Families and first-time pilots want a camera drone that lives in a coat pocket and comes out for a few minutes' flying indoors or on a calm day. We need a palm-sized folding camera quadcopter, sold as a toy. It sends live pictures to a phone and obeys our existing 2.4 GHz handset. A child opens it, switches it on and aims the camera by hand, with no tools. Spare batteries are sold with it, so a child must be able to change them safely, and it must not be possible to fit one the wrong way round. Batteries charge from the USB lead already packed with our other toys.

The maker is a toy firm with plastics moulding, press work, printing, electronics assembly and final assembly. It has regular suppliers of castings, turned parts, springs, rubber, foam, motors, cells and optics.

| Target or limit | Value |
|---|---|
| Yearly volume | 200,000 |
| Folded, with the propellers on | at most 95 × 85 × 40 mm |
| Open, over the propellers | at most 145 × 145 mm |
| Flying mass | at most 55 g |
| Electrical rating, hovering | 3.7 V, 8.5 W |
| Flight on one charge | 0.14 h |
| Full thrust | at least 1.8 times the weight |
| Force at the rotor to fold or open an arm | 2 to 5 N |
| Camera aim | level to at least 40° down |
| Hard press on the power control | 20 N without damage |
| Charging | USB micro-B, 5 V, within 2 h in a 25 °C room |
| Blocked rotor | power off within 0.5 s |
| Standards | EN 71-1, EN IEC 62115 |

---

**What has to be lifted**

I start from a mass budget of 41 g. The weights of the pieces add up to about 47 g, so I use 47 g for the loads. Hovering then takes 0.46 N, or 0.115 N per rotor.

The 3.7 V rating means a single lithium cell. At 8.5 W for 0.14 h it must give 1.2 Wh. A 0.4 Ah cell holds 1.48 Wh, so the flight uses 80 % of it.

**Rotor size against the fold**

At equal efficiency, hover power rises as the propeller shrinks. A 40 mm propeller would need about 8.5 × 52/40 = 11 W. A 60 mm one would leave only 0.7 mm between the rear discs, whose axes are 60.7 mm apart. I choose 52 mm, which leaves 8.7 mm there.

The pods could fold one above the other. Two 16 mm motors and a 7 mm hub already make 39 of the 40 mm allowed, with nothing left for feet or gaps. So the front arms fold back, the rear arms fold forward, and two pods stand side by side on each flank.

That settles the arm length. At 19 mm from pivot to rotor, the folded pods are 14.7 mm apart and their 11.6 mm collars clear by 3 mm. At 21 mm the pods would be 10.8 mm apart and the collars would collide.

**Motors without gears**

Each propeller sits directly on a brushed coreless motor, 7 × 16 mm with a 1 mm shaft. Brushless motors would need three leads through each folding joint and a three-phase driver each. The brushed motor needs two leads and one transistor.

- Hover needs an estimated 0.5 mN m at 20,000 rpm. The motor is rated at 0.6.
- Full thrust at 28,500 rpm needs 0.5 × (28.5/20)² = 1.0 mN m. The motor's peak is 1.15.
- Hover shaft power is 4 × 0.5 mN m × 2,090 rad/s = 4.2 W. With motors and drivers about 55 % efficient that takes 7.6 W, and the electronics bring it to about 8.5 W.

The motor's own two sintered bushes carry the rotor. The propellers are moulded in PP, two of each hand. Most of the blade is 0.75 mm thick, because our moulders hold 0.7 mm as the least PP wall. That makes the blades heavier than I would like. Bare, they can cut a child's fingers or hurt an eye: at full thrust their tips run at 78 m/s. Before release each rotor needs a guard that clips on by hand. The box and the leaflet will warn not to fly without it. Fixed rings would collide in the fold, where the pods are only 14.7 mm apart.

**An arm that clicks**

Friction alone would need a large spring. To hold 2 N at 19 mm with a friction coefficient of 0.3 at 3 mm radius takes about 42 N. Instead, three 0.4 mm teeth on the arm's root drop into notches under the upper ear of the body. A 7.8 N coil spring pushes them home.

Without friction, the 50° flanks hold 7.8 N × 2.95 mm × tan 50° = 27 mN m, or 1.4 N at the rotor. With plastic friction I estimate 65 mN m, or 3.4 N. The teeth are 120° apart and the arm swings 114°, so notches some 6° wider than the teeth serve both positions.

The same spring keeps the arm from tipping. Full thrust of 0.23 N, acting 15.4 mm beyond the edge of the bearing face, gives 3.5 mN m. The spring resists with 7.8 N × 3.6 mm = 28 mN m.

**Shells held together at the pivots**

The body is two ABS shells with 0.9 mm walls, meeting at mid-height. The upper shell carries the four pivot posts. A screw up each post draws the shells together, so the pivots do the work of separate shell screws. A belly cover closes the underside over the video board and the downward camera.

At 200,000 a year every rigid plastic piece that we make is injection moulded. Most walls and openings are shaped to draw straight out of the mould. Only the arm covers, with windows in both sides, need slides. The visor and the lens faceplate are PC. The foam pad and lens film are die-cut, and the pivot springs are coiled from spring steel.

**A battery for small hands**

A loose pouch on a lead would leave a child pulling wires and handling bare foil. I put the cell in a welded ABS case with its protection and charging board. The case slides in at the tail and meets its plug at the end of the travel. Bevelled lower edges and gussets in the mouth stop it going in upside down. A raised flange stops it going in tail first. A sprung tongue holds it, with an estimated pull of 10 N.

The 20C cell can give 0.4 × 20 = 8 A. Full thrust takes about 6.7 A. A cut-off of nominally 12 A would let through half as much again as the cell can give, and if the controller failed, the cell could catch fire. So the pack's cut-off must read the current across a shunt and act at 7.5 A within 5 %, which is 7.1 to 7.9 A.

The controller's limit must be lower still, or a burst of throttle could cut the power in flight. It is to be 6.9 A, trimmed on each board to within 2 %, so it lies between 6.76 and 7.04 A. The controller's shunt must carry all that the cell gives, since the electronics' 0.24 A on top of that limit could reach 7.28 A and trip the pack. That is hardly more than full thrust needs, so the estimated 6.7 A must be measured, on a freshly charged cell. None of this is in the model yet: its notes still give a 12 A cut-off, an 8 A throttle limit and a shunt for the motors alone, and must be changed.

**Aiming and switching**

A motor for the camera would add mass to a movement the brief gives to the hand. Two silicone O-rings, squeezed by a fifth between head and cheeks, hold the angle by friction. Stops set the range from 0 to 45°. At full tilt the head is still about 1 mm above the ground.

The power button sits on a switch on the flight board. One board screw is only 5 mm from the switch, so a hard press bends little of the board.

**Leads through a moving joint**

Motor leads run inside the arm and round the post in a covered groove. Folding winds up 114° at 2.65 mm radius, or 5.3 mm of lead, taken from slack in the body. Motors, lights and video board end in keyed plugs under the flight board. Ribbons serve the two cameras.

Motors, cameras, video board, cell, connectors, switch, O-rings and the sixteen 1.4 mm screws are bought.

**Building it on its back**

1. The button, foam pad and flight board go into the upper shell, then the visor with its lights.
2. The finished arms drop onto their posts and are plugged in.
3. The springs stick on guides in the lower shell, which then closes over the arms.
4. The belly cover follows with the camera head, then the battery, then the propellers.

A propeller pulls off by hand. To change a motor, its propeller and the battery come off first, then the belly cover and lower shell: seven screws and the video plug. The arm's own screw is last.

**Check against the brief**

The mass and thrust given here are without blade guards, and must be worked out again with them. Thrust of 1.8 times the weight allows 47 × 2.0/1.8 = 52 g, so the four guards may weigh 5 g together.

- Volume: moulding suits 200,000; cycle times to be tested.
- Folded size: met. 85 × 77 × 35 mm, at the worst camera tilt, with the guards off and the blades parked.
- Open size: met, 131 × 125 mm.
- Mass: about 47 g without guards, 6 g over my own budget; to be weighed with them.
- 3.7 V: met. 8.5 W: missed with the guards on, whose weight adds to the 8.5 W I estimated. At 52 g the motors and drivers take 7.6 × (52/47)^1.5 = 8.8 W, which the electronics bring to about 9.7 W. Before release that weight must be saved elsewhere, or the propellers or motors made more efficient.
- 0.14 h: at 9.7 W it would use 1.36 Wh, 92 % of the cell; to be tested with the guards.
- Thrust: about 2.0 times the weight by speed squared; to be tested.
- Arm force: estimated 3.4 N; to be tested, since more than half of it is friction.
- Camera aim: met, 0 to 45°.
- 20 N press: to be tested.
- Charging: micro-B and 5 V met. At 0.3 A a full charge takes at least 80 minutes, and the taper at its end adds to that; to be tested.
- Blocked rotor: the controller reads motor current and should cut power in 0.2 s; to be tested.
- Battery the wrong way round: met, blocked both upside down and tail first.
- Pictures to a phone and the 2.4 GHz handset link: the video board and the flight board each carry a radio; to be tested.
- Standards: missed, as the blades are bare; all else in them is to be tested.

Trade-offs I accept:

- The guards must be taken off and the blades turned alongside by hand before folding. The front arms fold first and the rear arms open first.
- Charging may pause in rooms above 30 °C, because the cell's sensor comes close to its 45 °C limit.

One thing I don't accept: bare blades on a toy. Still to be worked out are a clip that goes on past the propeller and holds in a knock, openings that keep a child's fingers off the blades, and a rim too stiff to be pushed into them. Between the rear discs each guard has only about 4 mm for its gap and its rim. The model doesn't have the guards.

design.py (build123d, millimetres) builds the pieces and their assembly, and ends with product, the parts list, where each made piece names the folder of its shop programs. Its other words: bodies: what moves as one, the first standing still; joins: how the copies of a body hold; joints: a tree, each at 0 in the pose drawn; holds_by: the pair that keeps a setting, or hand, or load; stops: copies that meet at the end of a range; followers: pushed along until they touch; springs: their two ends; cables: drawn only; order: each copy with the way it comes from, and how far; show: about six seconds of the product at work; comes_out: pulls right out; limbs: a latch, tab or flap that bends as part of its piece; yearly: how many are made in a year; spec: the ratings, loads, sizes and flows of such a product; drives: what moves each axis; balances: it walks, flies, swims or balances. Part 1 of 2:

FILE: design.py
"""Palm-sized folding camera quadcopter. The nose points to -y; the aircraft's left is +x."""
import functools
import math
from bisect import bisect
from itertools import accumulate

from build123d import *


WALL, STOUT = 0.9, 1  # walls of the shells, and of arms and small pieces
DRAFT, LEAD_IN = 1.5, 0.3
SCREW_D, SCREW_L, SCREW_HEAD_D, SCREW_HEAD_H = 1.4, 4, 2.5, 0.5  # low-head tapping screws
PILOT_D, CLEAR_D, HEAD_SEAT_D, BOSS_D = 1.1, 1.7, 2.9, 3.1  # their holes and bosses

# Body
SEAM = 19  # the shells meet here
END_R = 40.5  # nose and tail lie on one circle
BODY_ROWS = [  # y, half width, height above the seam, depth below it, fullness, dip between the eyes
    (-42, 14.6, 2.5, 3.1, 4.2, 0.9),
    (-36, 16.7, 4.8, 4.3, 3.8, 0.5),
    (-30, 17.9, 6.4, 5.0, 3.5, 0.1),
    (-24, 18.3, 7.6, 5.8, 3.3, 0),
    (-18, 18.1, 8.5, 6.5, 3.0, 0),
    (-12, 17.5, 9.1, 6.9, 2.8, 0),
    (-6, 17.0, 9.5, 7.0, 2.8, 0),
    (0, 16.7, 9.6, 7.0, 2.8, 0),
    (6, 16.6, 9.6, 7.0, 2.9, 0),
    (12, 16.5, 9.6, 7.0, 3.0, 0),
    (18, 15.9, 9.5, 7.0, 3.0, 0),
    (24, 15.0, 9.2, 7.0, 3.0, 0),
    (30, 15.1, 8.7, 7.0, 3.1, 0),
    (36, 15.4, 7.7, 6.9, 3.2, 0),
    (42, 14.2, 6.0, 6.6, 3.2, 0),
]
DIP_X = (6, 10.5)  # the dip fades out between these
FACET = Plane((15.5, -27, 23.4), z_dir=(0.65, -0.14, 0.75))  # the bevel from the eye to the shoulder
PANEL_W, PANEL_FRONT, PANEL_R, PANEL_CROSS, LINE_W, LINE_DEPTH = 19.4, -12, 3.5, (0.3, 11), 0.5, 0.25
PEGS = [(-5, -32), (5, -32)]  # set the shells to each other
PEG_D, PEG_L = 1.4, 1.8
KEEL_Z, KEEL_W, KEEL_FRONT = 9, 24.9, -29.7  # the battery tunnel
FLOOR = KEEL_Z + WALL
BAY_W, BAY_WALL_X, BAY_WALL_Y, BAY_WALL_TOP = 22.8, 12.45, (0, 37.2), 20.3  # two walls part the battery from the rear motors' leads
FENCE_X, FENCE_Y, FENCE_Z = (12.7, 13.7), (4, 17), 18.2  # posts that keep those leads aside while the shells close

# Arm pivots
FRONT_PIVOT, REAR_PIVOT = (22.5, -19.5), (16.7, 32)
FRONT_OPEN, REAR_OPEN, FOLD = -27, 44, 114  # headings of the open left arms, and the swing
PIVOTS = [(FRONT_PIVOT, FRONT_OPEN, 1), (REAR_PIVOT, REAR_OPEN, -1)]  # place, open heading, sense of folding
POSTS = [(s * x, y) for (x, y), _, _ in PIVOTS for s in (1, -1)]
EAR_R, EAR_TOP, EAR_BOTTOM, EAR_ROOT, EAR_SILL, EAR_WALL = 5.3, 22.8, 11.6, 10, 14.1, 1.05
EAR_PAD_W, EAR_PAD_H, EAR_PAD_ROOT = 6.4, 0.6, 18.4
BLEND_ROWS = [(13.2, 8, 25.5), (16.2, 6.5, 23.9), (17.8, 5.65, 23.1), (19.6, 5.2, 22.7)]  # a front ear flares into the shoulder: x, half width, top
POST_D, SPIGOT_D, SPIGOT_END, GUIDE_D, CAM_D, ARM_DROP = 3.6, 2.85, 13.1, 5, 7.4, 0.6  # the guide's root grips the spring's end coil
PIVOT_SCREW_Z, SPRING_Z = SPIGOT_END - WALL, EAR_BOTTOM + WALL
SPRING_WIRE, SPRING_D, SPRING_COILS, SPRING_FREE = 0.5, 5.9, 1.5, 5.9  # 7.8 N as fitted, 8.9 N on the crest of the cam
TEETH, TOOTH_R, TOOTH_H, TOOTH_W, TOOTH_RAMP = (60, 180, 300), (2.45, 3.45), 0.4, 0.9, 50  # face cam that holds 65 mN m (3.4 N on the pod), open and folded

# Arms, along x from the pivot
ARM_L, ARM_W, ARM_TOP, ARM_SEAM, ARM_BOTTOM = 19, 6.8, 21, 18.3, 15.5
ARM_ROOF = ARM_TOP - STOUT
DRUM_R, ROOT_X, COLLAR_R, BULGE_X, BULGE_R = 4, 3.1, 5.8, 14.2, 4.4
COLLAR_RIBS, COLLAR_RIB_D = (-65, 65), 1.8
GROOVE_R, GROOVE_H, GROOVE_OPEN, GROOVE_LIP = 3, 1.4, (85, 225), 200  # the leads' way through the root, round the post; degrees from the arm
SLEEVE_R, SLEEVE_TOP, SLEEVE_HOLE_R, SPIGOT_R = 4.85, 28.3, 2.4, 4.75
SLEEVE_WINDOW_W, SLEEVE_WINDOW_Z, SPIGOT_Z = 2.9, 23, 17.5
SEAT_RIBS, SEAT_RELIEF_D, SEAT_RELIEF_Z = 3, 7.7, 22.1  # below its grip the can is guided by ribs
ARM_PAD, ARM_PAD_H = (6.2, 13.2, 4.8), 0.5  # from, to, width
ARM_SCREW_X, ARM_SCREW_Z = 8, 16.1
CUP_R, CUP_BOTTOM, FOOT_R, FOOT_DRAFT = 5.3, 7.4, 2.85, 3
CUP_WINDOW_X, CUP_WINDOW_W, CUP_WINDOW_Z, CUP_APRON_Z = 18.2, 5.6, (10.8, 15.1), 13.2

# Coreless motor 7 x 16 and propeller
MOTOR_D, MOTOR_L, MOTOR_SHAFT_D, MOTOR_SHAFT_L, MOTOR_LEAD_X = 7, 16, 1, 5, 1.2
MOTOR_TOP = SLEEVE_TOP - 1.2
HUB_R, HUB_H, HUB_BORE, HUB_VENT, HUB_Z, BLADE_Z = 2.45, 7, 0.96, 0.5, 28, 3.7
NECK_R, NECK_H = 2.1, 1.6  # runs free in the sleeve's hole; the hub's shoulder stays 1.3 above the sleeve
HUB_SEAT = MOTOR_TOP + MOTOR_SHAFT_L - HUB_Z  # the bore ends on the shaft's end
BLADE_ROWS = [  # radius, chord, pitch angle, thickness, as 0.7 is the least wall of a PP moulding here
    (1.5, 3.2, 25, 1.1), (4, 4.3, 23, 0.9), (7, 6.0, 20, 0.75), (10, 7.3, 17, 0.75), (13, 7.9, 15, 0.75), (16, 7.9, 13, 0.75), (19, 7.3, 11, 0.75),
    (21.5, 6.4, 10, 0.75), (23.5, 5.2, 9, 0.75), (24.9, 3.8, 8, 0.75), (25.7, 2.2, 8, 0.7), (26, 0.9, 8, 0.6)]
AEROFOIL = [(0.87, 0.7), (0.45, 1), (0, 1), (-0.5, 1), (-0.87, 0.72)]  # place along the chord, share of the thickness
CAMBER = 0.055

# Visor, lights and button
EYE_X, EYE_A, EYE_B, VISOR_H, VISOR_T, VISOR_PLAY = 11.2, 4.1, 2.65, 3.2, 1.2, 0.15
FIN_X, FIN_Y, FIN_H = 3, -36.4, 5  # hooks behind the visor
LED_X, LED_Y = 10.8, -32
BUTTON_Y, BUTTON_W, BUTTON_D, BUTTON_TOP = 5.8, 8.2, 4.8, 29
BUTTON_SEAT, BUTTON_PLAY, BUTTON_TRAVEL = 27.2, 0.3, 0.15  # it lies on the switch, with play under its seat
BUTTON_FLANGE = BUTTON_SEAT - BUTTON_PLAY

# Camera head, about its axle
AXLE = (0, -35.2, 8.5)
HEAD_W, HEAD_H, HEAD_NOSE, HEAD_BACK, FACE_W, FACE_H, TILT = 16, 10.8, 5.8, 5.2, 14.2, 9.6, 45
PLATE_W, PLATE_H, PLATE_T, PLATE_GATE = 12.4, 7.8, 1.2, (4.7, 0)
AXLE_D, AXLE_END, AXLE_FLANGE_R = 3, 10.2, 2.35
HEAD_PINS, HEAD_PIN_D, HEAD_SCREWS = [(-5.7, 2.9), (5.7, 2.9)], 1.2, [(-5.5, -3.3), (5.5, -3.3)]
TILT_STOP_X, TILT_STOP_Y, TILT_STOP_Z = (3.6, 5.6), 6.6, (0.5, 1.7)  # two fins on the back
MODULE_Y = -HEAD_NOSE + PLATE_T + STOUT  # the shoulder of the camera module
MODULE_W, MODULE_T, LENS_D, LENS_L, RIBBON_W = 8, 2.6, 5.2, 2.2, 6
TAB_T = 0.2
TAB_OUTLINE = [(0.6, 0, 0.3), (0.6, 0.9, 0.2), (-0.5, 0.9, 0.3), (-0.5, 4.9, 0.3), (-2.2, 3.8, 1.5), (-2.2, 0, 1)]  # x, y, corner radius
CHEEK_X, CHEEK_Y, CHEEK_R, CHEEK_SEAM_Y = (8.9, 11.4), -33.7, 4.6, -32.4
DIMPLE_AT, DIMPLE_D = (6.7, 0.3), 0.5  # in the rim beside the faceplate

# Belly
BELLY_Z, BELLY_W, BELLY_WAIST, BELLY_REAR = 5.2, 19.6, (-23.5, -19), 19
BELLY_SCREWS, BELLY_SCREW_Z = [(-8, -25.5), (8, -25.5), (0, 16)], BELLY_Z + SCREW_HEAD_H + 0.05
NOTCH_Y, NOTCH_L, NOTCH_H = range(-14, 15, 7), 5, 1.3
FLOW_Y, FLOW_Z = -19, BELLY_Z + LENS_L + 0.1
VIDEO_W, VIDEO_L, VIDEO_Y, VIDEO_Z, VIDEO_LEADS_Y = 17, 24, 1, BELLY_Z + 1.4, -6.6

# Flight board
BOARD_W, BOARD_Y, BOARD_Z, BOARD_T = 24, (-17, 26.4), 22.4, 0.8
BOARD_TOP = BOARD_Z + BOARD_T
BOARD_SCREWS, BOARD_REST_Y = [(0, -13.8), (0, 0.8), (0, 24)], (-7.8, 4)  # the middle screw bears the push on the button; the rests, that on the plugs
SWITCH_H = 2.5
BAROMETER, BAROMETER_H = (7.8, 22), 0.95
FOAM_W, FOAM_T, FOAM_R, FOAM_SINK = 5, 3, 0.8, 0.3
PLUG_Y, PLUG_PITCH, PLUG_GAP, PIN_Z, PIN_D, PIN_L = -2, 4, 0.5, 18, 1, 4.4
WIRE_D, LEAD_BEND, ANTENNA_AT, ANTENNA_HOLE = 0.6, 2, (-10.2, 9), 0.7
HEADER_PITCH, HEADER_END, HEADER_Y, HEADER_H, HEADER_DEEP, HEADER_MATED, HEADER_HOLE = 1.25, 1.5, (-1.15, 2.05), 4.2, 2.6, 5.7, 0.5  # Molex PicoBlade 53047 and 51021
HEADERS = {  # under the board: poles, middle of the pins, heading of their row
    "left front": (2, (10.6, -10.45), 90), "right rear": (2, (-10.6, -5.15), -90), "right front": (2, (-10.6, -10.45), -90), "left rear": (2, (10.6, -5.15), 90),
    "lights": (4, (-6.2, -15.7), 0), "video": (3, (5.6, -15.7), 0)}
BOARD_HOLES = [(p, CLEAR_D) for p in BOARD_SCREWS] + [((s * PLUG_PITCH / 2, PLUG_Y), PIN_D + 0.2) for s in (-1, 1)] + [(ANTENNA_AT, ANTENNA_HOLE)]

# Battery module
CASE_W, CASE_FRONT, CASE_Z, CASE_TOP, HEADROOM, GRIP_Y, GRIP_Z = 22.4, -0.2, FLOOR + 0.25, 20.9, 0.15, END_R + 1.5, 16.8
LID_Z = CASE_TOP - STOUT
CASE_BEVEL, KEY_Y = 1.8, 33  # its bevelled lower edges pass two gussets in the mouth: it goes in one way up only
FLANGE_W, FLANGE_TOP = 11.4, 22.6  # stands above the mouth, clear of the shell's gate: it doesn't go in tail first
RIDGE_W, RIDGE_H, TONGUE_H = 0.5, 0.35, 0.8  # energy director of the lid's ultrasonic weld, and the tongues that set the lid
CELL_T, CELL_W, CELL_L, CELL_SEAL, CELL_SEAL_Z, CELL_REAR = 8, 20, 27.5, 2.5, 2, 37.6  # cell 802030, with a tenth of room to swell
CELL_TAB_X, CELL_TAB_W, CELL_TAB_T, CELL_TAB_H = 6.6, 3, 0.15, 2.2
SOCKET_W, SOCKET_H, SOCKET_L, FUNNEL_D = 8, 3.6, 5.2, 2.8  # the funnels catch a pin that is 1.2 off
PACK_W, PACK_Y, PACK_Z = 20.1, CASE_FRONT + SOCKET_L + BOARD_T, (CASE_Z + WALL, LID_Z - 0.15)  # the protection board stands upright behind the socket
USB_W, USB_H, USB_L, USB_Z, USB_LEGS = 7.5, 2.45, 5, 14, [(-2.8, 1.075), (2.8, 1.075), (0, -1.075)]  # micro-B, Molex 105133
LAMP_X, LAMP_HOLE = -7.6, 1.2  # the charge lamp shows through the lid
LATCH_W, LATCH_ROOT, LATCH_Y, LATCH_BARB, LATCH_RAMP, LATCH_PAD, LATCH_BEND = 9, 24.5, 38.9, 1.1, 60, 1, 4.6  # lets go at a pull of some 10 N


# ---------------------------------------------------------------- helpers

def turned(point, degrees, about=(0, 0)):
    """A point of the plan, turned about z and then shifted."""
    c, s = math.cos(math.radians(degrees)), math.sin(math.radians(degrees))
    return (about[0] + c * point[0] - s * point[1], about[1] + s * point[0] + c * point[1], *point[2:])


def drafted(sketch, z0, z1, draft=DRAFT, edge=0):
    """The sketch at z0, narrowing toward z1, where its edge may be rounded."""
    with BuildPart() as part:
        faces = [Pos(0, 0, 0) * (f if f.normal_at().Z > 0 else -f) for f in sketch.faces()]
        extrude(faces, amount=abs(z1 - z0), taper=draft)
        if edge:
            fillet(part.edges().group_by(Axis.Z)[-1], edge)
    solid = part.part if z1 > z0 else part.part.mirror(Plane.XY)
    return solid.moved(Location((0, 0, z0)))


def pin(at, d, z0, z1, draft=0.5, edge=0, lead=0):
    """A round boss or core pin, d across at z0 and narrowing toward z1, where its edge may be rounded, or chamfered as a lead-in."""
    length, base = abs(z1 - z0), Plane((*at, z0), x_dir=(1, 0, 0), z_dir=(0, 0, z1 - z0))
    cone = Solid.make_cone(d / 2, d / 2 - length * math.tan(math.radians(draft)), length, base) if draft else Solid.make_cylinder(d / 2, length, base)
    tip = cone.edges().group_by(Axis.Z)[-1 if z1 > z0 else 0]
    return cone.fillet(edge, tip) if edge else cone.chamfer(lead, None, tip) if lead else cone


def lead_in(at, d, z, way, size=LEAD_IN):
    """The chamfer in the mouth of a hole that runs up (1) or down (-1) from z."""
    return pin(at, d + 2 * size, z, z + way * (size + 0.1), 45)


def bar(x, y, z0, z1, draft=0.5, radius=0):
    """A rib or pocket over the ranges x and y at z0, narrowing toward z1."""
    with BuildSketch() as plan:
        with Locations((sum(x) / 2, sum(y) / 2)):
            size = abs(x[1] - x[0]), abs(y[1] - y[0])
            RectangleRounded(*size, radius) if radius else Rectangle(*size)
    return drafted(plan.sketch, z0, z1, draft)


def along_y(solid):
    """Lays what was built along +z so that it points to the nose."""
    return solid.rotate(Axis.X, 90)


def both_sides(*solids):
    return [*solids, *(s.mirror(Plane.YZ) for s in solids)]


def half_section(y, half, high, fullness, dip, side, base):
    """One half of the body's outline across y: a superellipse that leans in from the seam."""
    lean = math.tan(math.radians(2)) * high
    fine = []
    for k in range(401):
        turn = k * math.pi / 400
        rise = abs(math.sin(turn)) ** (2 / fullness) if 0 < k < 400 else 0
        x = (half - lean * rise) * math.copysign(abs(math.cos(turn)) ** (2 / fullness), math.cos(turn))
        fade = min(max((abs(x) - DIP_X[0]) / (DIP_X[1] - DIP_X[0]), 0), 1)
        fine.append(Vector(x, y, base + side * (high * rise - dip * (1 + math.cos(math.pi * fade)) / 2)))
    run = [0, *accumulate((b - a).length for a, b in zip(fine, fine[1:]))]
    spots = [(bisect(run, s := run[-1] * k / 18) - 1, s) for k in range(1, 18)]
    points = [fine[0], *(fine[i] + (fine[i + 1] - fine[i]) * ((s - run[i]) / (run[i + 1] - run[i])) for i, s in spots), fine[-1]]
    ways = [Vector(-lean, 0, way * side * high).normalized() * (run[-1] / 18) for way in (1, -1)]
    return Wire([Edge.make_spline(points, ways, parameters=list(range(19)), scale=False), Edge.make_line(points[-1], points[0])])


def end_drum(inset=0):
    """Trims nose and tail, and rounds the top of the tail."""
    with BuildPart() as drum:
        with BuildSketch(Plane.XZ):
            with BuildLine():
                side = Polyline((0, 31), (0, 4), (END_R - inset - 0.4, 4), (END_R - inset, SEAM), (END_R - inset - 0.1, SEAM + 3))
                TangentArc(side @ 1, (END_R - inset - 9, 31 - inset), tangent=side % 1)
                Line((END_R - inset - 9, 31 - inset), (0, 31))
            make_face()
        revolve(axis=Axis.Z)
    return drum.part


@functools.cache
def skin(side, inset=0):
    """The body above (1) or below (-1) the seam; with an inset, the room inside, which runs past the seam and is fuller, for an even wall."""
    past, sections = 0.5 * bool(inset), []
    for k, (y, half, up, down, fullness, dip) in enumerate(BODY_ROWS):
        a, b = BODY_ROWS[max(k - 1, 0)], BODY_ROWS[min(k + 1, len(BODY_ROWS) - 1)]
        across, upright = (inset * math.hypot(1, (b[i] - a[i]) / (b[0] - a[0])) for i in (1, 2 if side > 0 else 3))
        sections.append(half_section(y, half - across, (up if side > 0 else down) - upright + past, fullness * (1 + inset / 16), dip, side, SEAM - side * past))
    body = Solid.make_loft(sections) & end_drum(inset * 1.1)
    bevel = Solid.make_cylinder(25, 5, FACET.offset(-inset))
    return body - both_sides(bevel) if side > 0 else body


def ear(pivot, z0, z1, inset=0, edge=0):
    """The lug round a left pivot."""
    with BuildSketch() as plan:
        SlotCenterPoint(((pivot[0] + EAR_ROOT) / 2, pivot[1]), pivot, 2 * (EAR_R - inset))
    return drafted(plan.sketch, z0, z1, edge=edge)


def ear_blend(inset=0):
    """The left front ear flares into the shoulder."""
    with BuildPart() as blend:
        for x, half, top in BLEND_ROWS:
            with BuildSketch(Plane.YZ.offset(x)) as row:
                with Locations((FRONT_PIVOT[1], SEAM - inset)):
                    Trapezoid(2 * (half - inset), top - SEAM, 90 - DRAFT, align=(Align.CENTER, Align.MIN))
                fillet(row.vertices().group_by(Axis.Y)[-1], 1.2 + top - EAR_TOP - inset / 2)
        loft()
    return blend.part


def swing(pivot, heading, sense, z1, reach=8):
    """The room that a left arm sweeps; its flanks are the arm's stops. The deep lower one leans more, as the mould shuts on it."""
    half, lean = (ARM_W / 2 + 0.02, 1) if z1 > SEAM else (ARM_W / 2 + 0.13, 3)
    corners = [(0, 0, 0), (0, -half, 0), (reach, -half, 0), (1.4 * reach, 0, FOLD / 2), (reach, half, FOLD), (0, half, FOLD)]
    with BuildSketch() as plan:
        Polygon(*[turned((u, sense * v), heading + sense * a, pivot) for u, v, a in corners][::sense], align=None)
    return drafted(plan.sketch, SEAM, z1, lean)


def dog_bone(grow=0):
    """The visor's outline in x and z, about the seam."""
    with BuildSketch() as outline:
        Rectangle(2 * EYE_X, VISOR_H + 2 * grow)
        with Locations((-EYE_X, 0), (EYE_X, 0)):
            Ellipse(EYE_A + grow, EYE_B + grow)
        fillet([v for v in outline.vertices() if abs(v.X) < EYE_X], 2 - grow)
    return outline.sketch


def visor_window():
    with BuildPart() as window:
        extrude(Plane.XZ.offset(34).shift_origin((0, -34, SEAM)) * dog_bone(VISOR_PLAY), amount=30, dir=(0, -1, 0))
        Cylinder(END_R - 2, 60, mode=Mode.SUBTRACT)
    return window.part


def visor_ribs(z0, z1):
    """Ribs before and behind the visor's hooks."""
    return both_sides(*(bar((FIN_X - 1, FIN_X + 1), y, z0, z1) for y in ((FIN_Y - 1 - VISOR_PLAY, FIN_Y - VISOR_PLAY), (FIN_Y + 1 + VISOR_PLAY, FIN_Y + 2 + VISOR_PLAY))))


def button_plan(grow=0):
    with BuildSketch() as plan:
        SlotOverall(BUTTON_W + 2 * grow, BUTTON_D + 2 * grow)
    return plan.sketch


def cam_tooth(radii=TOOTH_R, rise=TOOTH_H, spread=0):
    """A tooth on the arm's root, along x from the pivot; with a spread in degrees, the notch in which it can turn so far."""
    foot = TOOTH_W + 2 * TOOTH_H / math.tan(math.radians(TOOTH_RAMP))
    with BuildPart() as tooth:
        for r in radii:
            with BuildSketch(Plane.YZ.offset(r)), Locations((0, ARM_TOP)):
                Trapezoid(foot + 2 * r * math.tan(math.radians(spread / 2)), rise, TOOTH_RAMP, align=(Align.CENTER, Align.MIN))
        loft(ruled=True)
    return tooth.part


def cam_notches(pivot, heading, sense):
    """With the arm open each tooth lies at one end of a notch; with it folded, at the other end of the next."""
    spread = 360 / len(TEETH) - FOLD
    notch = cam_tooth((1.4, TOOTH_R[1] + 0.5), TOOTH_H + 0.1, spread + 0.6)
    return [notch.moved(Location((*pivot, 0), (0, 0, heading + sense * (a - spread / 2)))) for a in TEETH]


def battery_mouth():
    return bar((-CASE_W / 2 - 0.4, CASE_W / 2 + 0.4), (36, 48), SEAM - 1, CASE_TOP + HEADROOM, 3)


def case_section(grow=0):
    """A prism along y, with the battery's bevelled lower edges."""
    x, z = CASE_W / 2 - CASE_BEVEL + grow * math.sqrt(2), CASE_Z
    with BuildPart() as prism:
        with BuildSketch(Plane.XZ):
            Polygon((1 - x, z - 1), (x - 1, z - 1), (x + 12, z + 12), (-x - 12, z + 12), align=None)
        extrude(amount=50, both=True)
    return prism.part


def camera_window():
    """In the front wall of the tunnel, for the camera's ribbon and stop fins."""
    return bar((-TILT_STOP_X[1] - 0.9, TILT_STOP_X[1] + 0.9), (KEEL_FRONT - 1.3, KEEL_FRONT + 2.2), KEEL_Z - 1, 13.4, 5)


def keel(inset=0):
    """The battery tunnel under the body."""
    half = KEEL_W / 2 - inset
    return bar((-half, half), (KEEL_FRONT - 0.15 + inset, 50), SEAM + 0.5 if inset else SEAM - 1, KEEL_Z + inset, 1, 2 - inset)


def bay():
    """The room in the tunnel, open at the tail."""
    half = BAY_W / 2 + 0.06
    return bar((-half, half), (KEEL_FRONT - 0.05 + WALL, 50), BAY_WALL_TOP + 0.2, FLOOR, 0.5, 1.1)


def prongs():
    """They close the slots of the cheeks over the camera's axles."""
    return both_sides(bar((CHEEK_X[0], AXLE_END + 0.05), (AXLE[1] - AXLE_D / 2, AXLE[1] + AXLE_D / 2), 15.8, AXLE[2] + AXLE_D / 2 + 0.1))


# ---------------------------------------------------------------- body

@functools.cache
def make_upper_shell():
    with BuildSketch() as lines:
        with Locations((0, PANEL_FRONT + 30)):
            RectangleRounded(PANEL_W + LINE_W, 60 + LINE_W, PANEL_R + LINE_W / 2)
            RectangleRounded(PANEL_W - LINE_W, 60 - LINE_W, PANEL_R - LINE_W / 2, mode=Mode.SUBTRACT)
        with Locations(*[(0, y) for y in PANEL_CROSS]):
            Rectangle(PANEL_W, LINE_W)
    with BuildPart() as grooves:
        extrude(Plane.XY.offset(24) * lines.sketch, amount=7)
        add(skin(1, LINE_DEPTH), mode=Mode.SUBTRACT)
    with BuildSketch() as pad:
        SlotCenterPoint((FRONT_PIVOT[0] - 4, FRONT_PIVOT[1]), FRONT_PIVOT, EAR_PAD_W)
        split(bisect_by=Plane.YZ.offset(EAR_PAD_ROOT))
        fillet(pad.vertices().group_by(Axis.X)[0], 1)
    with BuildPart() as room:  # the inside
        add(skin(1, WALL))
        add(both_sides(ear_blend(EAR_WALL + 0.15), *(ear(p, SEAM - 0.5, ARM_TOP + 0.15, EAR_WALL) for p, _, _ in PIVOTS)))
        add([pin(p, CAM_D, 30, ARM_TOP) for p in POSTS], mode=Mode.SUBTRACT)
        add([pin(p, BOSS_D + 0.1, 30, BOARD_TOP) for p in BOARD_SCREWS] + [pin(p, PEG_D + 1, 30, SEAM) for p in PEGS], mode=Mode.SUBTRACT)
        add(visor_ribs(26, SEAM + VISOR_H / 2 + VISOR_PLAY), mode=Mode.SUBTRACT)
        add(bar((-0.5, 0.5), (BOARD_Y[1] + 5, 42), 30, CASE_TOP + HEADROOM), mode=Mode.SUBTRACT)  # keeps the battery level, clear of the board
        add(both_sides(*(bar((BOARD_W / 2 - 0.7, 18), (y - 0.5, y + 0.5), 30, BOARD_TOP) for y in BOARD_REST_Y)), mode=Mode.SUBTRACT)
        add(both_sides(*(bar(FENCE_X, (y - 0.7, y + 0.7), 28, FENCE_Z) for y in FENCE_Y)), mode=Mode.SUBTRACT)
        add(drafted(Pos(0, BUTTON_Y) * button_plan(1.2), 30, BUTTON_SEAT), mode=Mode.SUBTRACT)
    with BuildPart() as shell:
        add(skin(1))
        add(grooves.part, mode=Mode.SUBTRACT)
        add(both_sides(*(ear(p, SEAM, EAR_TOP, edge=1.1) for p, _, _ in PIVOTS)))
        add(both_sides(ear_blend()))
        add(both_sides(drafted(pad.sketch, EAR_TOP - 0.2, EAR_TOP + EAR_PAD_H, 10, 0.4)))
        add(room.part, mode=Mode.SUBTRACT)
        add([visor_window(), battery_mouth()], mode=Mode.SUBTRACT)
        add(both_sides(*(swing(*p, ARM_TOP + 0.15) - pin(p[0], CAM_D + 0.1, 30, ARM_TOP) for p in PIVOTS)), mode=Mode.SUBTRACT)
        add(both_sides(*(notch for p in PIVOTS for notch in cam_notches(*p))), mode=Mode.SUBTRACT)
        add(drafted(Pos(0, BUTTON_Y) * button_plan(0.2), BUTTON_SEAT - 0.5, 30, 1), mode=Mode.SUBTRACT)
        add([pin(p, POST_D, ARM_TOP + 0.7, ARM_BOTTOM - ARM_DROP + 0.2, lead=0.25) for p in POSTS] + [pin(p, SPIGOT_D, ARM_BOTTOM, SPIGOT_END, lead=LEAD_IN + 0.1) for p in POSTS])
        add([pin(p, PEG_D, SEAM + 0.2, SEAM - PEG_L, 2, lead=LEAD_IN) for p in PEGS])
        add([pin(p, PILOT_D, SPIGOT_END, EAR_TOP - WALL) for p in POSTS] + [pin(p, PILOT_D, BOARD_TOP, BOARD_TOP + 3.9) for p in BOARD_SCREWS], mode=Mode.SUBTRACT)
    return shell.part


def floor_openings():
    """Ways through the floor for ribbons, leads and the video board's chips, and the slits round the battery latch."""
    ways = [bar(x, y, FLOOR + 1, KEEL_Z - 1, 3, 1.5) for x, y in (((-5.5, 5.5), (KEEL_FRONT + 1.3, -20)), ((-8.8, 8.8), (-22.5, -4.5)), ((-8, 8), (-10, 13.5)))]
    return ways + both_sides(bar((2.6, 8), (10, BELLY_REAR - 0.9), FLOOR + 1, KEEL_Z - 1, 3, 1.5), bar((LATCH_W / 2, 8), (LATCH_ROOT, 44), FLOOR + 0.1, KEEL_Z - LATCH_PAD - 0.5, 3, 1.2))


@functools.cache
def make_lower_shell():
    with BuildPart() as room:  # the inside
        add(skin(-1, WALL))
        add(both_sides(*(ear(p, SEAM + 0.5, SPRING_Z, EAR_WALL, 0.3) for p, _, _ in PIVOTS)))
        add([pin(p, BOSS_D + 0.4, 13, SEAM) for p in PEGS], mode=Mode.SUBTRACT)
        add(visor_ribs(13, SEAM - VISOR_H / 2 - VISOR_PLAY), mode=Mode.SUBTRACT)
    with BuildPart() as barb:  # a ramp on each side: the battery clicks in, and pulls out
        run, crest = 1 / math.tan(math.radians(LATCH_RAMP)), CASE_Z + LATCH_BARB
        foot, top = (LATCH_Y + 0.05 + run * (z - CASE_Z) for z in (FLOOR - 0.3, crest))
        with BuildSketch(Plane.YZ):
            Polygon((foot, FLOOR - 0.3), (foot, KEEL_Z), (GRIP_Y, KEEL_Z), (GRIP_Y, CASE_Z - 0.05), (top + 0.2, crest), (top, crest), align=None)
        extrude(amount=2, both=True)
    with BuildPart() as pad:  # the latch's tongue thickens toward a bar across its root
        with BuildSketch(Plane.YZ):
            Polygon((LATCH_ROOT - 1, KEEL_Z), (LATCH_ROOT - 1, KEEL_Z - LATCH_PAD), (LATCH_ROOT, KEEL_Z - LATCH_PAD), (LATCH_Y, KEEL_Z), align=None)
        extrude(amount=LATCH_W / 2 + 0.2, both=True)
        add(bar((0.6 - KEEL_W / 2, KEEL_W / 2 - 0.6), (LATCH_ROOT - 4, LATCH_ROOT + 0.2), KEEL_Z, KEEL_Z - LATCH_PAD, 15, 1))
    with BuildPart() as walls:
        add(bar((BAY_W / 2 - 0.5, BAY_WALL_X), BAY_WALL_Y, SPRING_Z - 0.3, BAY_WALL_TOP))
        add(bar((BAY_W / 2 - 0.5, BAY_WALL_X), (BAY_WALL_Y[1] - 2, BAY_WALL_Y[1] + 0.8), SPRING_Z - 0.3, SEAM))
    with BuildPart() as shell:
        add(skin(-1))
        add(keel() & end_drum(0.1))
        add(both_sides(*(ear(p, SEAM, EAR_BOTTOM, edge=1.1) for p, _, _ in PIVOTS)))
        add([*prongs(), pad.part])
        add(room.part, mode=Mode.SUBTRACT)
        add(both_sides(walls.part))
        add(bay(), mode=Mode.SUBTRACT)
        add([visor_window(), camera_window(), *both_sides(*(swing(*p, EAR_SILL) for p in PIVOTS)), *floor_openings()], mode=Mode.SUBTRACT)
        add([pin(p, GUIDE_D, SPRING_Z - 0.1, ARM_BOTTOM - ARM_DROP, 4, lead=0.2) for p in POSTS])  # holds the spring, and stops the arm before the coils meet
        add(both_sides(bar((8.25, 9.25), (CASE_FRONT - 1, 38.6), FLOOR - 0.2, CASE_Z, 3)) + [barb.part])  # rails and latch
        add(both_sides(bar((9.1, BAY_W / 2 + 0.3), (KEY_Y, 38.2), FLOOR - 0.1, 13, 0) - case_section(0.25)))  # gussets
        add(both_sides(bar((8.15, 9.35), (CASE_FRONT - 2.8, CASE_FRONT + 0.03), FLOOR - 0.2, 13)))  # the battery stops here, short of the plug
        add([pin(p, BOSS_D + 0.1, KEEL_Z + 0.2, BELLY_SCREW_Z + WALL) for p in BELLY_SCREWS])
        add([pin(p, PILOT_D + 0.03, FLOOR + 0.5, BELLY_SCREW_Z) for p in BELLY_SCREWS] + [pin(p, PEG_D + 0.2, SEAM, SEAM - PEG_L - 0.4) for p in PEGS], mode=Mode.SUBTRACT)
        add([pin(p, HEAD_SEAT_D + 0.05, 11, PIVOT_SCREW_Z, 1) for p in POSTS] + [pin(p, SPIGOT_D + 0.25, ARM_BOTTOM, SPIGOT_END, 1) for p in POSTS], mode=Mode.SUBTRACT)
        add([pin(p, CLEAR_D, EAR_SILL, EAR_BOTTOM) for p in POSTS], mode=Mode.SUBTRACT)
        add([lead_in(p, SPIGOT_D + 0.25, ARM_BOTTOM - ARM_DROP, -1, 0.15) for p in POSTS] + [lead_in(p, PEG_D + 0.2, SEAM, -1) for p in PEGS], mode=Mode.SUBTRACT)
    return shell.part


def belly_tub(inset=0):
    """As wide as the tunnel where it carries the cheeks, and narrower behind."""
    side = [(KEEL_W / 2 - 0.15, KEEL_FRONT), (KEEL_W / 2 - 0.15, BELLY_WAIST[0]), (BELLY_W / 2, BELLY_WAIST[1]), (BELLY_W / 2, BELLY_REAR)]
    with BuildSketch() as plan:
        Polygon(*side, *[(-x, y) for x, y in reversed(side)], align=None)
        fillet(plan.vertices(), 2.4)
        if inset:
            offset(amount=-inset)
    return drafted(plan.sketch, KEEL_Z, BELLY_Z + inset, 1, 1.5 - inset)


def axle_slots():
    """Open upward in the inner face of each cheek."""
    half = AXLE_D / 2 + 0.1
    with BuildPart() as slot:
        with BuildSketch(Plane.YZ.offset(CHEEK_X[0] - 0.5)):
            with Locations(AXLE[1:]):
                Circle(half)
                Polygon((-half, 0), (half, 0), (half + 0.13, 7), (-half - 0.13, 7), align=None)
        extrude(amount=AXLE_END + 0.7 - CHEEK_X[0])
    return both_sides(slot.part)


def ribbon_notch():
    return bar((-RIBBON_W / 2 - 0.3, RIBBON_W / 2 + 0.3), (KEEL_FRONT - 1, KEEL_FRONT + 2), KEEL_Z, 7, 3)


def cheek_pockets():
    """They core out the inner face of each cheek behind the friction ring."""
    return both_sides(bar((CHEEK_X[0] - 1, CHEEK_X[1] - 1.3), (CHEEK_SEAM_Y + 0.1, KEEL_FRONT - 0.2), KEEL_Z + CHEEK_R + 0.1, KEEL_Z + 0.3))


def air_notches():
    """Along the belly's rim, for the air that cools the video board."""
    return both_sides(*(bar((BELLY_W / 2 - 2, BELLY_W / 2 + 1), (y - NOTCH_L / 2, y + NOTCH_L / 2), KEEL_Z, KEEL_Z - NOTCH_H, 5) for y in NOTCH_Y))


@functools.cache
def make_belly_cover():
    with BuildPart() as cheek:
        with BuildSketch(Plane.YZ.offset(CHEEK_X[0])):
            with BuildLine():
                CenterArc((CHEEK_Y, KEEL_Z), CHEEK_R, 90, 180)
                Polyline((CHEEK_Y, KEEL_Z - CHEEK_R), (CHEEK_Y + 1.5, KEEL_Z - CHEEK_R), (KEEL_FRONT + 2, BELLY_Z + 1.2), (KEEL_FRONT + 2, KEEL_Z), (KEEL_FRONT - 0.25, KEEL_Z),
                         (KEEL_FRONT - 0.4, KEEL_Z + CHEEK_R), (CHEEK_Y, KEEL_Z + CHEEK_R))
            make_face()
        extrude(amount=CHEEK_X[1] - CHEEK_X[0])
        fillet([e for e in cheek.faces().sort_by(Axis.X)[-1].edges() if e.center().Y < KEEL_FRONT - 0.5], 0.8)
        with BuildSketch(Plane.XZ):  # draft on both faces
            Polygon((CHEEK_X[0] + 0.15, 0), (CHEEK_X[1] - 0.2, 0), (CHEEK_X[1] - 0.05, KEEL_Z), (CHEEK_X[1] - 0.2, 2 * KEEL_Z), (CHEEK_X[0] + 0.15, 2 * KEEL_Z), (CHEEK_X[0], KEEL_Z), align=None)
        extrude(amount=45, both=True, mode=Mode.INTERSECT)
        with BuildSketch(Plane.XY.offset(KEEL_Z)), Locations((CHEEK_X[1] + 0.05, CHEEK_SEAM_Y)):  # seam down the cheek
            Rectangle(0.65, 0.65, rotation=45)
        extrude(amount=CHEEK_R + 1, both=True, mode=Mode.SUBTRACT)
    with BuildPart() as cover:  # but for the cheeks
        add([belly_tub(), *both_sides(cheek.part)])
        add([belly_tub(WALL), ribbon_notch(), *axle_slots(), *cheek_pockets(), *air_notches()], mode=Mode.SUBTRACT)
        add([pin(p, 4.8, BELLY_Z + 0.5, BELLY_SCREW_Z + WALL, 3) for p in BELLY_SCREWS])
        add(pin((0, FLOW_Y), LENS_D + 2.3, BELLY_Z + 0.5, FLOW_Z, 1))  # the downward camera lies on a collar, between four lugs
        add([bar((-x, x), (FLOW_Y - y, FLOW_Y + y), BELLY_Z + 0.5, FLOW_Z + 0.8, 1) for x, y in ((5.15, 1), (1, 5.15))])
        add(bar((-4.15, 4.15), (FLOW_Y - 4.15, FLOW_Y + 4.15), KEEL_Z, FLOW_Z, 1), mode=Mode.SUBTRACT)
        for y in (VIDEO_Y - 8, VIDEO_Y + 8):  # ledges for the video board's tape
            add(both_sides(bar((VIDEO_W / 2 - 1.2, BELLY_W / 2 - 0.6), (y - 3, y + 3), BELLY_Z + 0.8, VIDEO_Z, 1)))
        add([pin((0, FLOW_Y), LENS_D + 0.3, KEEL_Z, BELLY_Z - 1, 1)] + [pin(p, CLEAR_D, KEEL_Z, BELLY_Z) for p in BELLY_SCREWS], mode=Mode.SUBTRACT)
        add([pin(p, HEAD_SEAT_D, BELLY_Z - 0.1, BELLY_SCREW_Z, 3) for p in BELLY_SCREWS], mode=Mode.SUBTRACT)
        with BuildSketch(Plane.XY.offset(BELLY_Z - 0.1)):  # vents
            with Locations((0, VIDEO_Y)), GridLocations(2.5, 0, 6, 1):
                SlotOverall(23, 1.5, rotation=90)
            with Locations((-6.25, FLOW_Y + 4.3), (6.25, FLOW_Y + 4.3)):
                SlotOverall(5.5, 1.5, rotation=90)
            with Locations((-5.3, BELLY_REAR - 4), (5.3, BELLY_REAR - 4)):
                SlotOverall(4.5, 1.5)
        extrude(amount=WALL + 0.2, mode=Mode.SUBTRACT)
    return cover.part


def light_seats(grow=0):
    """Each takes a 3 mm LED."""
    return [along_y(pin((x, SEAM), 3.1 + grow, -LED_Y + 1, -LED_Y + 5.2 + grow / 2)) for x in (-LED_X, LED_X)]


@functools.cache
def make_visor():
    with BuildPart() as visor:
        extrude(Plane.XZ.offset(34).shift_origin((0, -34, SEAM)) * dog_bone(), amount=8, dir=(0, -1, 0))
        Cylinder(END_R - 0.1 - VISOR_T, 60, mode=Mode.SUBTRACT)
        add([along_y(pin((x, SEAM), 5.15, 38.4, -LED_Y + 3.2, 0.7)) for x in (-LED_X, LED_X)])  # sockets of the lights
        Cylinder(END_R - 0.1, 60, mode=Mode.INTERSECT)
        add(light_seats(), mode=Mode.SUBTRACT)
        for x in (-FIN_X, FIN_X):
            add(along_y(bar((x - 0.6, x + 0.6), (SEAM - VISOR_H / 2, SEAM + VISOR_H / 2), 39.4, -FIN_Y - 0.1, 0)))
            add(along_y(bar((x - 0.55, x + 0.55), (SEAM - FIN_H / 2, SEAM + FIN_H / 2), -FIN_Y, -FIN_Y - 1, 1)))
        for x in (-EYE_X, EYE_X):  # each eye is dished
            with Locations((*turned((0, -END_R - 9.5), math.degrees(math.asin(x / END_R))), SEAM)):
                Sphere(10, mode=Mode.SUBTRACT)
    return visor.part


@functools.cache
def make_button():
    with BuildPart() as button:
        add(drafted(button_plan(), BUTTON_FLANGE, BUTTON_TOP, 2, 0.4))
        add(drafted(button_plan(0.9), BUTTON_FLANGE - WALL, BUTTON_FLANGE, 2))  # flange
        add(drafted(button_plan(-WALL), BUTTON_FLANGE - WALL, BUTTON_TOP - 1.1, 2), mode=Mode.SUBTRACT)
        add(bar((-0.8, 0.8), (-1.7, 1.7), BUTTON_TOP - 1, BUTTON_FLANGE - WALL, 1))
        add(pin((0, 0), 1.4, BUTTON_FLANGE - WALL + 0.1, BOARD_TOP + SWITCH_H, 2))
        with BuildSketch(Plane.XY.offset(BUTTON_TOP)):  # the power sign is sunk in
            Circle(1.65)
            Circle(1.25, mode=Mode.SUBTRACT)
            with Locations((0, -1.4)):
                Rectangle(1.3, 1.4, mode=Mode.SUBTRACT)
            with Locations((0, -0.95)):
                Rectangle(0.4, 1.7)
        extrude(amount=-0.2, mode=Mode.SUBTRACT)
    return button.part


# ---------------------------------------------------------------- arms
# Hand A (left front, right rear) folds toward its own +y; hand B is its mirror image.

def arm_plan():
    with BuildSketch() as plan:
        Circle(DRUM_R)
        Rectangle(ARM_L, ARM_W, align=(Align.MIN, Align.CENTER))
        with Locations((BULGE_X, 0)):
            Circle(BULGE_R)
        with Locations((ARM_L, 0)):
            Circle(COLLAR_R)
        fillet([v for v in plan.vertices() if DRUM_R < v.X < ARM_L and abs(v.Y) > 1], 1.5)
    return plan.sketch


def arm_channel(z0, z1):
    """The way of the motor leads, from the pod to the solid root."""
    with BuildSketch() as plan:
        with Locations((ROOT_X, 0)):
            Rectangle(BULGE_X - ROOT_X - 0.3, ARM_W - 2 * STOUT, align=(Align.MIN, Align.CENTER))
        with Locations((BULGE_X, 0)):
            Circle(BULGE_R - STOUT)
    return drafted(plan.sketch, z0, z1)


def groove_mouth():
    """Where the leads leave the root, and wind onto the post as the arm folds: the ear covers them all the way."""
    first, last = GROOVE_OPEN
    tip = GROOVE_R / math.cos(math.radians(last - GROOVE_LIP))
    with BuildSketch() as plan:
        Polygon((0, 0), turned((2.45, 0), first), (5.1, ARM_W / 2 + 0.25), turned((7, 0), 75), turned((7.5, 0), 145),
                turned((6, 0), GROOVE_LIP), turned((tip, 0), GROOVE_LIP), turned((GROOVE_R - 0.1, 0), last), align=None)
    return drafted(plan.sketch, ARM_SEAM, ARM_SEAM + GROOVE_H, 3)


def lead_groove():
    """A closed tunnel leads from the channel round the side of the post that shows when the arm is folded."""
    with BuildPart() as groove:
        with BuildSketch(Plane.XY.offset(ARM_SEAM)):
            Circle(GROOVE_R)
            Polygon((0, 0), turned((9, 0), -30), turned((9, 0), 45), turned((9, 0), GROOVE_OPEN[0] + 40), align=None, mode=Mode.SUBTRACT)
            with Locations((1.5, STOUT + 0.05 - ARM_W / 2)):
                Rectangle(ROOT_X - 1, 1.3, align=(Align.MIN, Align.MIN))
        extrude(amount=GROOVE_H)
        add(groove_mouth())
    return groove.part


def collar_ribs(z1):
    return [pin(turned((COLLAR_R - 0.5, 0), a, (ARM_L, 0)), COLLAR_RIB_D, ARM_SEAM, z1, DRAFT, 0.3) for a in COLLAR_RIBS]


def sleeve_windows():  # they run out through the shoulder, so that no slide is needed
    with BuildPart() as window:
        with BuildSketch(Plane.YZ.offset(2)) as outline:
            with Locations((0, SLEEVE_WINDOW_Z)):
                Trapezoid(SLEEVE_WINDOW_W, 7, 93, align=(Align.CENTER, Align.MIN))
            fillet(outline.vertices().group_by(Axis.Y)[0], 0.4)
        extrude(amount=4)
        add(pin((0, 0), MOTOR_D - 0.05, SLEEVE_WINDOW_Z - 0.5, SLEEVE_TOP + 2, 2.2), mode=Mode.SUBTRACT)
    return [window.part.moved(Location((ARM_L, 0, 0), (0, 0, a))) for a in (45, 135, 225, 315)]


@functools.cache
def make_arm_a():
    pod = (ARM_L, 0)
    with BuildSketch() as pad:
        with Locations(((ARM_PAD[0] + ARM_PAD[1]) / 2, 0)):
            RectangleRounded(ARM_PAD[1] - ARM_PAD[0], ARM_PAD[2], 1.8)
    with BuildPart() as relief:
        add(pin((0, 0), SEAT_RELIEF_D, SPIGOT_Z, SEAT_RELIEF_Z))
        with PolarLocations(0, SEAT_RIBS):
            add(bar((2.5, 4.5), (-0.55, 0.55), SEAT_RELIEF_Z, SPIGOT_Z), mode=Mode.SUBTRACT)
    with BuildPart() as arm:
        add(drafted(arm_plan(), ARM_SEAM, ARM_TOP, edge=0.4))
        add(drafted(pad.sketch, ARM_TOP - 0.1, ARM_TOP + ARM_PAD_H, 10, 0.35))
        add(collar_ribs(ARM_TOP - 0.5))
        add([arm_channel(ARM_SEAM, ARM_ROOF), lead_groove()], mode=Mode.SUBTRACT)
        with PolarLocations(0, len(TEETH), TEETH[0]):
            add(cam_tooth())
        with BuildSketch(Plane.XY.offset(ARM_TOP)):  # groove round the outer half of the sleeve
            with Locations(pod):
                Circle(SLEEVE_R + 0.35)
            split(bisect_by=Plane.YZ.offset(ARM_L - 0.5))
        extrude(amount=-0.6, mode=Mode.SUBTRACT)
        add(pin(pod, 2 * SLEEVE_R, ARM_ROOF + 0.1, SLEEVE_TOP, 1, 1))
        add([pin(pod, 2 * SPIGOT_R + 0.04, ARM_TOP - 0.7, SPIGOT_Z), pin((ARM_SCREW_X, 0), BOSS_D, ARM_TOP - 0.5, ARM_SCREW_Z + STOUT)])
        with BuildSketch(Plane.XZ.shift_origin((*pod, 0))):  # seat of a 7 mm motor can: lead-in, draft, grip and lip
            grip = MOTOR_D / 2 - 0.03
            Polygon((0, SPIGOT_Z), (grip + 0.2, SPIGOT_Z), (grip + 0.075, SPIGOT_Z + 0.4), (grip, MOTOR_TOP - 2.9), (grip, MOTOR_TOP), (SLEEVE_HOLE_R, MOTOR_TOP),
                    (SLEEVE_HOLE_R - 0.03, SLEEVE_TOP), (0, SLEEVE_TOP), align=None)
        revolve(axis=Axis((*pod, 0), (0, 0, 1)), mode=Mode.SUBTRACT)
        add([*sleeve_windows(), relief.part.moved(Location((*pod, 0)))], mode=Mode.SUBTRACT)
        add([pin((0, 0), POST_D + 0.2, ARM_SEAM, ARM_TOP + 0.1), pin((ARM_SCREW_X, 0), PILOT_D, ARM_SCREW_Z + STOUT, ARM_SCREW_Z + SCREW_L + 0.5)], mode=Mode.SUBTRACT)
        add(lead_in((0, 0), POST_D + 0.15, ARM_TOP, -1), mode=Mode.SUBTRACT)
    return arm.part

def cup(inset=0):
    """The pod under the arm: the motor's cup and the bulge in which the leads turn upward."""
    top, wider = (ARM_SEAM, 0.05 - inset) if inset else (ARM_BOTTOM + 0.6, 0)
    return [pin((0, 0), 2 * (CUP_R + wider), top, CUP_BOTTOM + 0.3 + inset, 2, 1.6 - inset).moved(Location((ARM_L, 0, 0), (0, 0, 180))),
            pin((BULGE_X, 0), 2 * (BULGE_R - 0.2 + wider), top, CUP_BOTTOM + inset, 1, 3.2 - inset)]


def aprons():
    """Behind the set-back half of each window the wall stands in as far."""
    half = CUP_WINDOW_W / 2 - 0.2
    backs = bar((CUP_WINDOW_X - half, CUP_WINDOW_X + half), (-6, 6), CUP_APRON_Z - 0.5, ARM_BOTTOM + 0.3, 1)
    return backs - [pin((ARM_L, 0), MOTOR_D + 0.9, ARM_BOTTOM + 0.5, CUP_APRON_Z - 1, 2), pin((BULGE_X, 0), 2 * BULGE_R - 3, ARM_BOTTOM + 0.5, CUP_APRON_Z - 1, 1)]


def cup_windows(reach=8):
    """One on each side, drawn by slides; an apron fills the upper half, set back in the wall."""
    with BuildSketch() as outline:
        with Locations((CUP_WINDOW_X, -sum(CUP_WINDOW_Z) / 2)):
            RectangleRounded(CUP_WINDOW_W + 0.1 * (reach - 5), CUP_WINDOW_Z[1] - CUP_WINDOW_Z[0] + 0.1 * (reach - 5), 0.1 * reach / 2 + 0.25)
    window = drafted(outline.sketch, reach, 1.9, math.degrees(math.atan(0.05))).rotate(Axis.X, -90)
    window -= [pin((ARM_L, 0), 2 * CUP_R - 0.85, ARM_BOTTOM, CUP_APRON_Z, 2), pin((BULGE_X, 0), 2 * BULGE_R - 1.2, ARM_BOTTOM, CUP_APRON_Z, 1)]
    return [window, window.mirror(Plane.XZ)]


@functools.cache
def make_arm_cover_a():
    pod = (ARM_L, 0)
    with BuildPart() as cover:
        add(drafted(arm_plan(), ARM_SEAM, ARM_BOTTOM, edge=0.3))
        add([*cup(), pin(pod, 2 * FOOT_R, CUP_BOTTOM + 1, 0, FOOT_DRAFT, 1)])
        add([pin(turned((CUP_R - 0.45, 0), a, pod), 1.6, ARM_BOTTOM + 0.4, CUP_BOTTOM + 2, 1.5, 0.4) for a in (-22, 22)] + collar_ribs(ARM_BOTTOM + 0.4))  # outer ribs
        add([*(room - aprons() for room in cup(STOUT)), arm_channel(ARM_SEAM, ARM_BOTTOM + STOUT), *cup_windows()], mode=Mode.SUBTRACT)
        add([pin(pod, 2 * (FOOT_R - WALL), CUP_BOTTOM + 1.5, STOUT, FOOT_DRAFT), pin(pod, 2 * SPIGOT_R + 0.2, ARM_SEAM, ARM_BOTTOM + STOUT - 0.1)], mode=Mode.SUBTRACT)
        for a in (0, 135, -135):  # ledges that back the motor
            add(bar((2.6, 4.6), (-0.5, 0.5), CUP_BOTTOM + 1.2, MOTOR_TOP - MOTOR_L - 0.15).moved(Location((*pod, 0), (0, 0, a))))
        add(pin((ARM_SCREW_X, 0), ARM_W - 1.2, ARM_BOTTOM + 0.5, ARM_SCREW_Z + STOUT, 3))
        add([pin((ARM_SCREW_X, 0), HEAD_SEAT_D, ARM_BOTTOM - 0.1, ARM_SCREW_Z, 3), pin((ARM_SCREW_X, 0), CLEAR_D, ARM_SEAM, ARM_BOTTOM)], mode=Mode.SUBTRACT)
        add([pin((0, 0), POST_D + 0.15, ARM_SEAM, ARM_BOTTOM - 0.1), lead_in((0, 0), POST_D + 0.15, ARM_SEAM, -1, 0.2)], mode=Mode.SUBTRACT)
    return cover.part


def other_hand(piece):
    with BuildPart() as mirrored:
        add(mirror(piece, Plane.XZ, mode=Mode.PRIVATE))
    return mirrored.part


def make_arm_b():
    return other_hand(make_arm_a())


def make_arm_cover_b():
    return other_hand(make_arm_cover_a())


def blade_point(row, along, face=0):
    """A point of a blade's section: along runs from -1 at the trailing to 1 at the leading edge, face from -1 below to 1 above."""
    radius, chord, pitch, thick = row
    middle = along * chord / 2 * math.sin(math.radians(pitch)) + CAMBER * chord * (1 - along ** 2)
    return (radius, -along * chord / 2 * math.cos(math.radians(pitch)), BLADE_Z + middle + face * thick / 2)


@functools.cache
def make_propeller_a():
    """Turns clockwise, seen from above."""
    round_about = [*AEROFOIL[2::-1], (1, 0), *((along, -share) for along, share in AEROFOIL), (-1, 0), *AEROFOIL[:2:-1]]
    blade = Solid.make_loft([Wire([Edge.make_spline([blade_point(row, *p) for p in round_about], periodic=True, parameters=list(range(13)))]) for row in BLADE_ROWS])
    with BuildPart() as propeller:
        with BuildSketch(Plane.YZ) as hub:
            Polygon((0, 0), (NECK_R - 0.03, 0), (NECK_R, NECK_H), (HUB_R - 0.1, NECK_H + 0.15), (HUB_R, BLADE_Z - 1.3), (HUB_R, BLADE_Z + 1.3), (HUB_R - 0.15, HUB_H), (0, HUB_H), align=None)
            fillet(hub.vertices().group_by(Axis.Y)[-1].sort_by(Axis.X)[-1], 0.8)
        revolve(axis=Axis.Z)
        add([blade, blade.rotate(Axis.Z, 180)])
        Hole(HUB_VENT / 2)
        add([pin((0, 0), HUB_BORE, 0, HUB_SEAT, 0), pin((0, 0), 1.4, 0, 0.3, 40)], mode=Mode.SUBTRACT)  # pushed onto a 1 mm motor shaft
        add(pin((0, 0), 1.1, HUB_H, HUB_SEAT + 0.9, 2), mode=Mode.SUBTRACT)
    return propeller.part


def make_propeller_b():
    return other_hand(make_propeller_a())


# ---------------------------------------------------------------- camera head

def rounded_plan(width, height, radius):
    with BuildSketch() as plan:
        RectangleRounded(width, height, radius)
    return plan.sketch


@functools.cache
def make_camera_front():
    with BuildPart() as front:
        for y, width, height in ((0, HEAD_W, HEAD_H), (3.2, HEAD_W - 0.2, HEAD_H - 0.2), (HEAD_NOSE, FACE_W, FACE_H)):
            with BuildSketch(Plane.XZ.offset(y)):
                RectangleRounded(width, height, 1.3)
        loft(ruled=True)
        fillet(front.edges().group_by(Axis.Y)[0], 0.3)
        add(along_y(drafted(rounded_plan(HEAD_W - 2 * STOUT, HEAD_H - 2 * STOUT, 0.5), 0, -MODULE_Y, 3)), mode=Mode.SUBTRACT)
        add(along_y(drafted(rounded_plan(PLATE_W + 0.15, PLATE_H + 0.15, 1), HEAD_NOSE, HEAD_NOSE - PLATE_T, 1)), mode=Mode.SUBTRACT)
        for z in ((1.5, 4.7), (-4.9, -1.8)):  # ribs beside the module, for the pins and the screws of the back
            add(both_sides(along_y(bar((MODULE_W / 2 + 0.1, 7.3), z, -MODULE_Y + 0.1, 0))))
        add([along_y(pin(p, HEAD_PIN_D + 0.15, 0, 2.8, 0)) for p in HEAD_PINS] + [along_y(pin(p, PILOT_D, 0, -MODULE_Y)) for p in HEAD_SCREWS], mode=Mode.SUBTRACT)
        add(along_y(pin((0, 0), LENS_D + 0.25, 0, HEAD_NOSE)), mode=Mode.SUBTRACT)
        add(along_y(pin(PLATE_GATE, 1.8, 0, HEAD_NOSE)), mode=Mode.SUBTRACT)  # clears the gate of the faceplate
        add(along_y(pin(DIMPLE_AT, DIMPLE_D, HEAD_NOSE, HEAD_NOSE - 0.25, 20)), mode=Mode.SUBTRACT)
        for s in (-1, 1):  # stub axles with a flange for the friction ring
            with BuildSketch(Plane.YZ.offset(s * (HEAD_W / 2 - STOUT))):
                Circle(AXLE_FLANGE_R)
            extrude(amount=s * (STOUT + 0.1))
            with BuildSketch(Plane.YZ.offset(s * HEAD_W / 2)):
                Circle(AXLE_D / 2)
            extrude(amount=s * (AXLE_END - HEAD_W / 2))
    return front.part


def camera_back_body(inset=0):
    """Round about the axle where it passes the tunnel's front wall."""
    reach, half = HEAD_BACK - inset, HEAD_H / 2 - inset
    with BuildPart() as back:
        with BuildSketch(Plane.YZ):
            with BuildLine():
                end = turned((reach, 0), -TILT)
                flat = (half + end[1] - 0.08) / math.cos(math.radians(TILT))
                Polyline(end, turned((reach, -flat), -TILT), (0, -half), (0, half), (0.42 * reach, half - 0.08), (reach, 0.4 * reach), (reach, 0))
                RadiusArc((reach, 0), end, reach)
            make_face()
        extrude(amount=HEAD_W, both=True)
        add(along_y(drafted(rounded_plan(HEAD_W - 2 * inset, HEAD_H - 2 * inset + 0.02, 1.3 - inset), 0, -7, 1)), mode=Mode.INTERSECT)
    return back.part


def ribbon_slot():
    return along_y(bar((-RIBBON_W / 2 - 0.3, RIBBON_W / 2 + 0.3), (-1.3, 0.7), -7, -3, 3))


@functools.cache
def make_camera_back():
    with BuildPart() as room:
        add(camera_back_body(STOUT + 0.05))
        add([along_y(bar((s * 4.4, s * 7.5), (1.7, 4.9), -7, 0)) for s in (-1, 1)], mode=Mode.SUBTRACT)
        add(both_sides(along_y(bar((3.1, 7.5), (-5.5, -0.9), -7, 0))), mode=Mode.SUBTRACT)
    with BuildPart() as back:
        add(camera_back_body())
        add([room.part, ribbon_slot()], mode=Mode.SUBTRACT)
        add([along_y(pin(p, HEAD_PIN_D, -0.2, 2.2, 0, 0.3)) for p in HEAD_PINS] + both_sides(along_y(bar(TILT_STOP_X, TILT_STOP_Z, 0.8 - HEAD_BACK, -TILT_STOP_Y))))
        add([along_y(pin(p, HEAD_SEAT_D, -HEAD_BACK, -STOUT, 1)) for p in HEAD_SCREWS] + [along_y(pin(p, CLEAR_D, 0, -STOUT, 0)) for p in HEAD_SCREWS], mode=Mode.SUBTRACT)
        for s in (-1, 1):
            with BuildSketch(Plane.YZ.offset(s * (HEAD_W / 2 - STOUT - 0.25))):
                Circle(AXLE_FLANGE_R + 0.1)
            extrude(amount=s * 2, mode=Mode.SUBTRACT)
    return back.part


@functools.cache
def make_faceplate():
    with BuildPart() as plate:
        add(drafted(rounded_plan(PLATE_W, PLATE_H, 0.95), 0, PLATE_T, 1))
        Hole(LENS_D / 2 + 0.1)
        with BuildSketch(Plane.XY.offset(PLATE_T)):  # ring round the lens
            Circle(3.6)
            Circle(3.25, mode=Mode.SUBTRACT)
        extrude(amount=-0.2, mode=Mode.SUBTRACT)
    return plate.part


def make_film_tab():
    with BuildPart() as tab:
        with BuildSketch() as outline:
            Polygon(*[p[:2] for p in TAB_OUTLINE], align=None)
            for x, y, radius in TAB_OUTLINE:
                fillet(outline.vertices().sort_by_distance((x, y, 0))[0], radius)
        extrude(amount=TAB_T)
    return tab.part


def make_camera_module():
    """The shoulder lies on z = 0 and the lens looks along +z."""
    with BuildPart() as module:
        Box(MODULE_W, MODULE_W, MODULE_T, align=(Align.CENTER, Align.CENTER, Align.MAX))
        Cylinder(LENS_D / 2, LENS_L, align=(Align.CENTER, Align.CENTER, Align.MIN))
        add([pin((0, 0), 4.6, LENS_L, LENS_L - 0.5, 55), pin((0, 0), 2.6, LENS_L - 0.4, LENS_L - 1.2, 1)], mode=Mode.SUBTRACT)
    return module.part


def make_lens():
    with BuildPart() as lens:
        with BuildSketch(Plane.XZ):
            with BuildLine():
                Polyline((0, 0.7), (0, 0), (1.28, 0), (1.28, 0.35))
                RadiusArc((1.28, 0.35), (0, 0.7), -2.6)
            make_face()
        revolve(axis=Axis.Z)
    return lens.part


# ---------------------------------------------------------------- motor but for the can

def tube(inner, outer, z0, z1):
    with BuildPart() as ring:
        with BuildSketch(Plane.XY.offset(z0)):
            Circle(outer / 2)
            Circle(inner / 2, mode=Mode.SUBTRACT)
        extrude(amount=z1 - z0)
    return ring.part


def make_motor_can():
    """The drawn can with its bearing tube; the front face lies on z = 0."""
    with BuildPart() as can:
        Cylinder(MOTOR_D / 2, MOTOR_L, align=(Align.CENTER, Align.CENTER, Align.MAX))
        fillet(can.edges().group_by(Axis.Z)[-1], 0.4)
        add(tube(2.4, 6.3, -MOTOR_L, -0.4), mode=Mode.SUBTRACT)
        add(tube(1.8, 2.4, -11.5, 0.5))
        with Locations((0, 0, -11.5)):
            Cylinder(1.3, 5, align=(Align.CENTER, Align.CENTER, Align.MAX), mode=Mode.SUBTRACT)
        Hole(0.9)
    return can.part


def make_motor_magnet():
    return tube(2.4, 5, -11.5, -1.5)


def make_motor_bush():
    return tube(MOTOR_SHAFT_D + 0.06, 1.8, 0, 1.5)
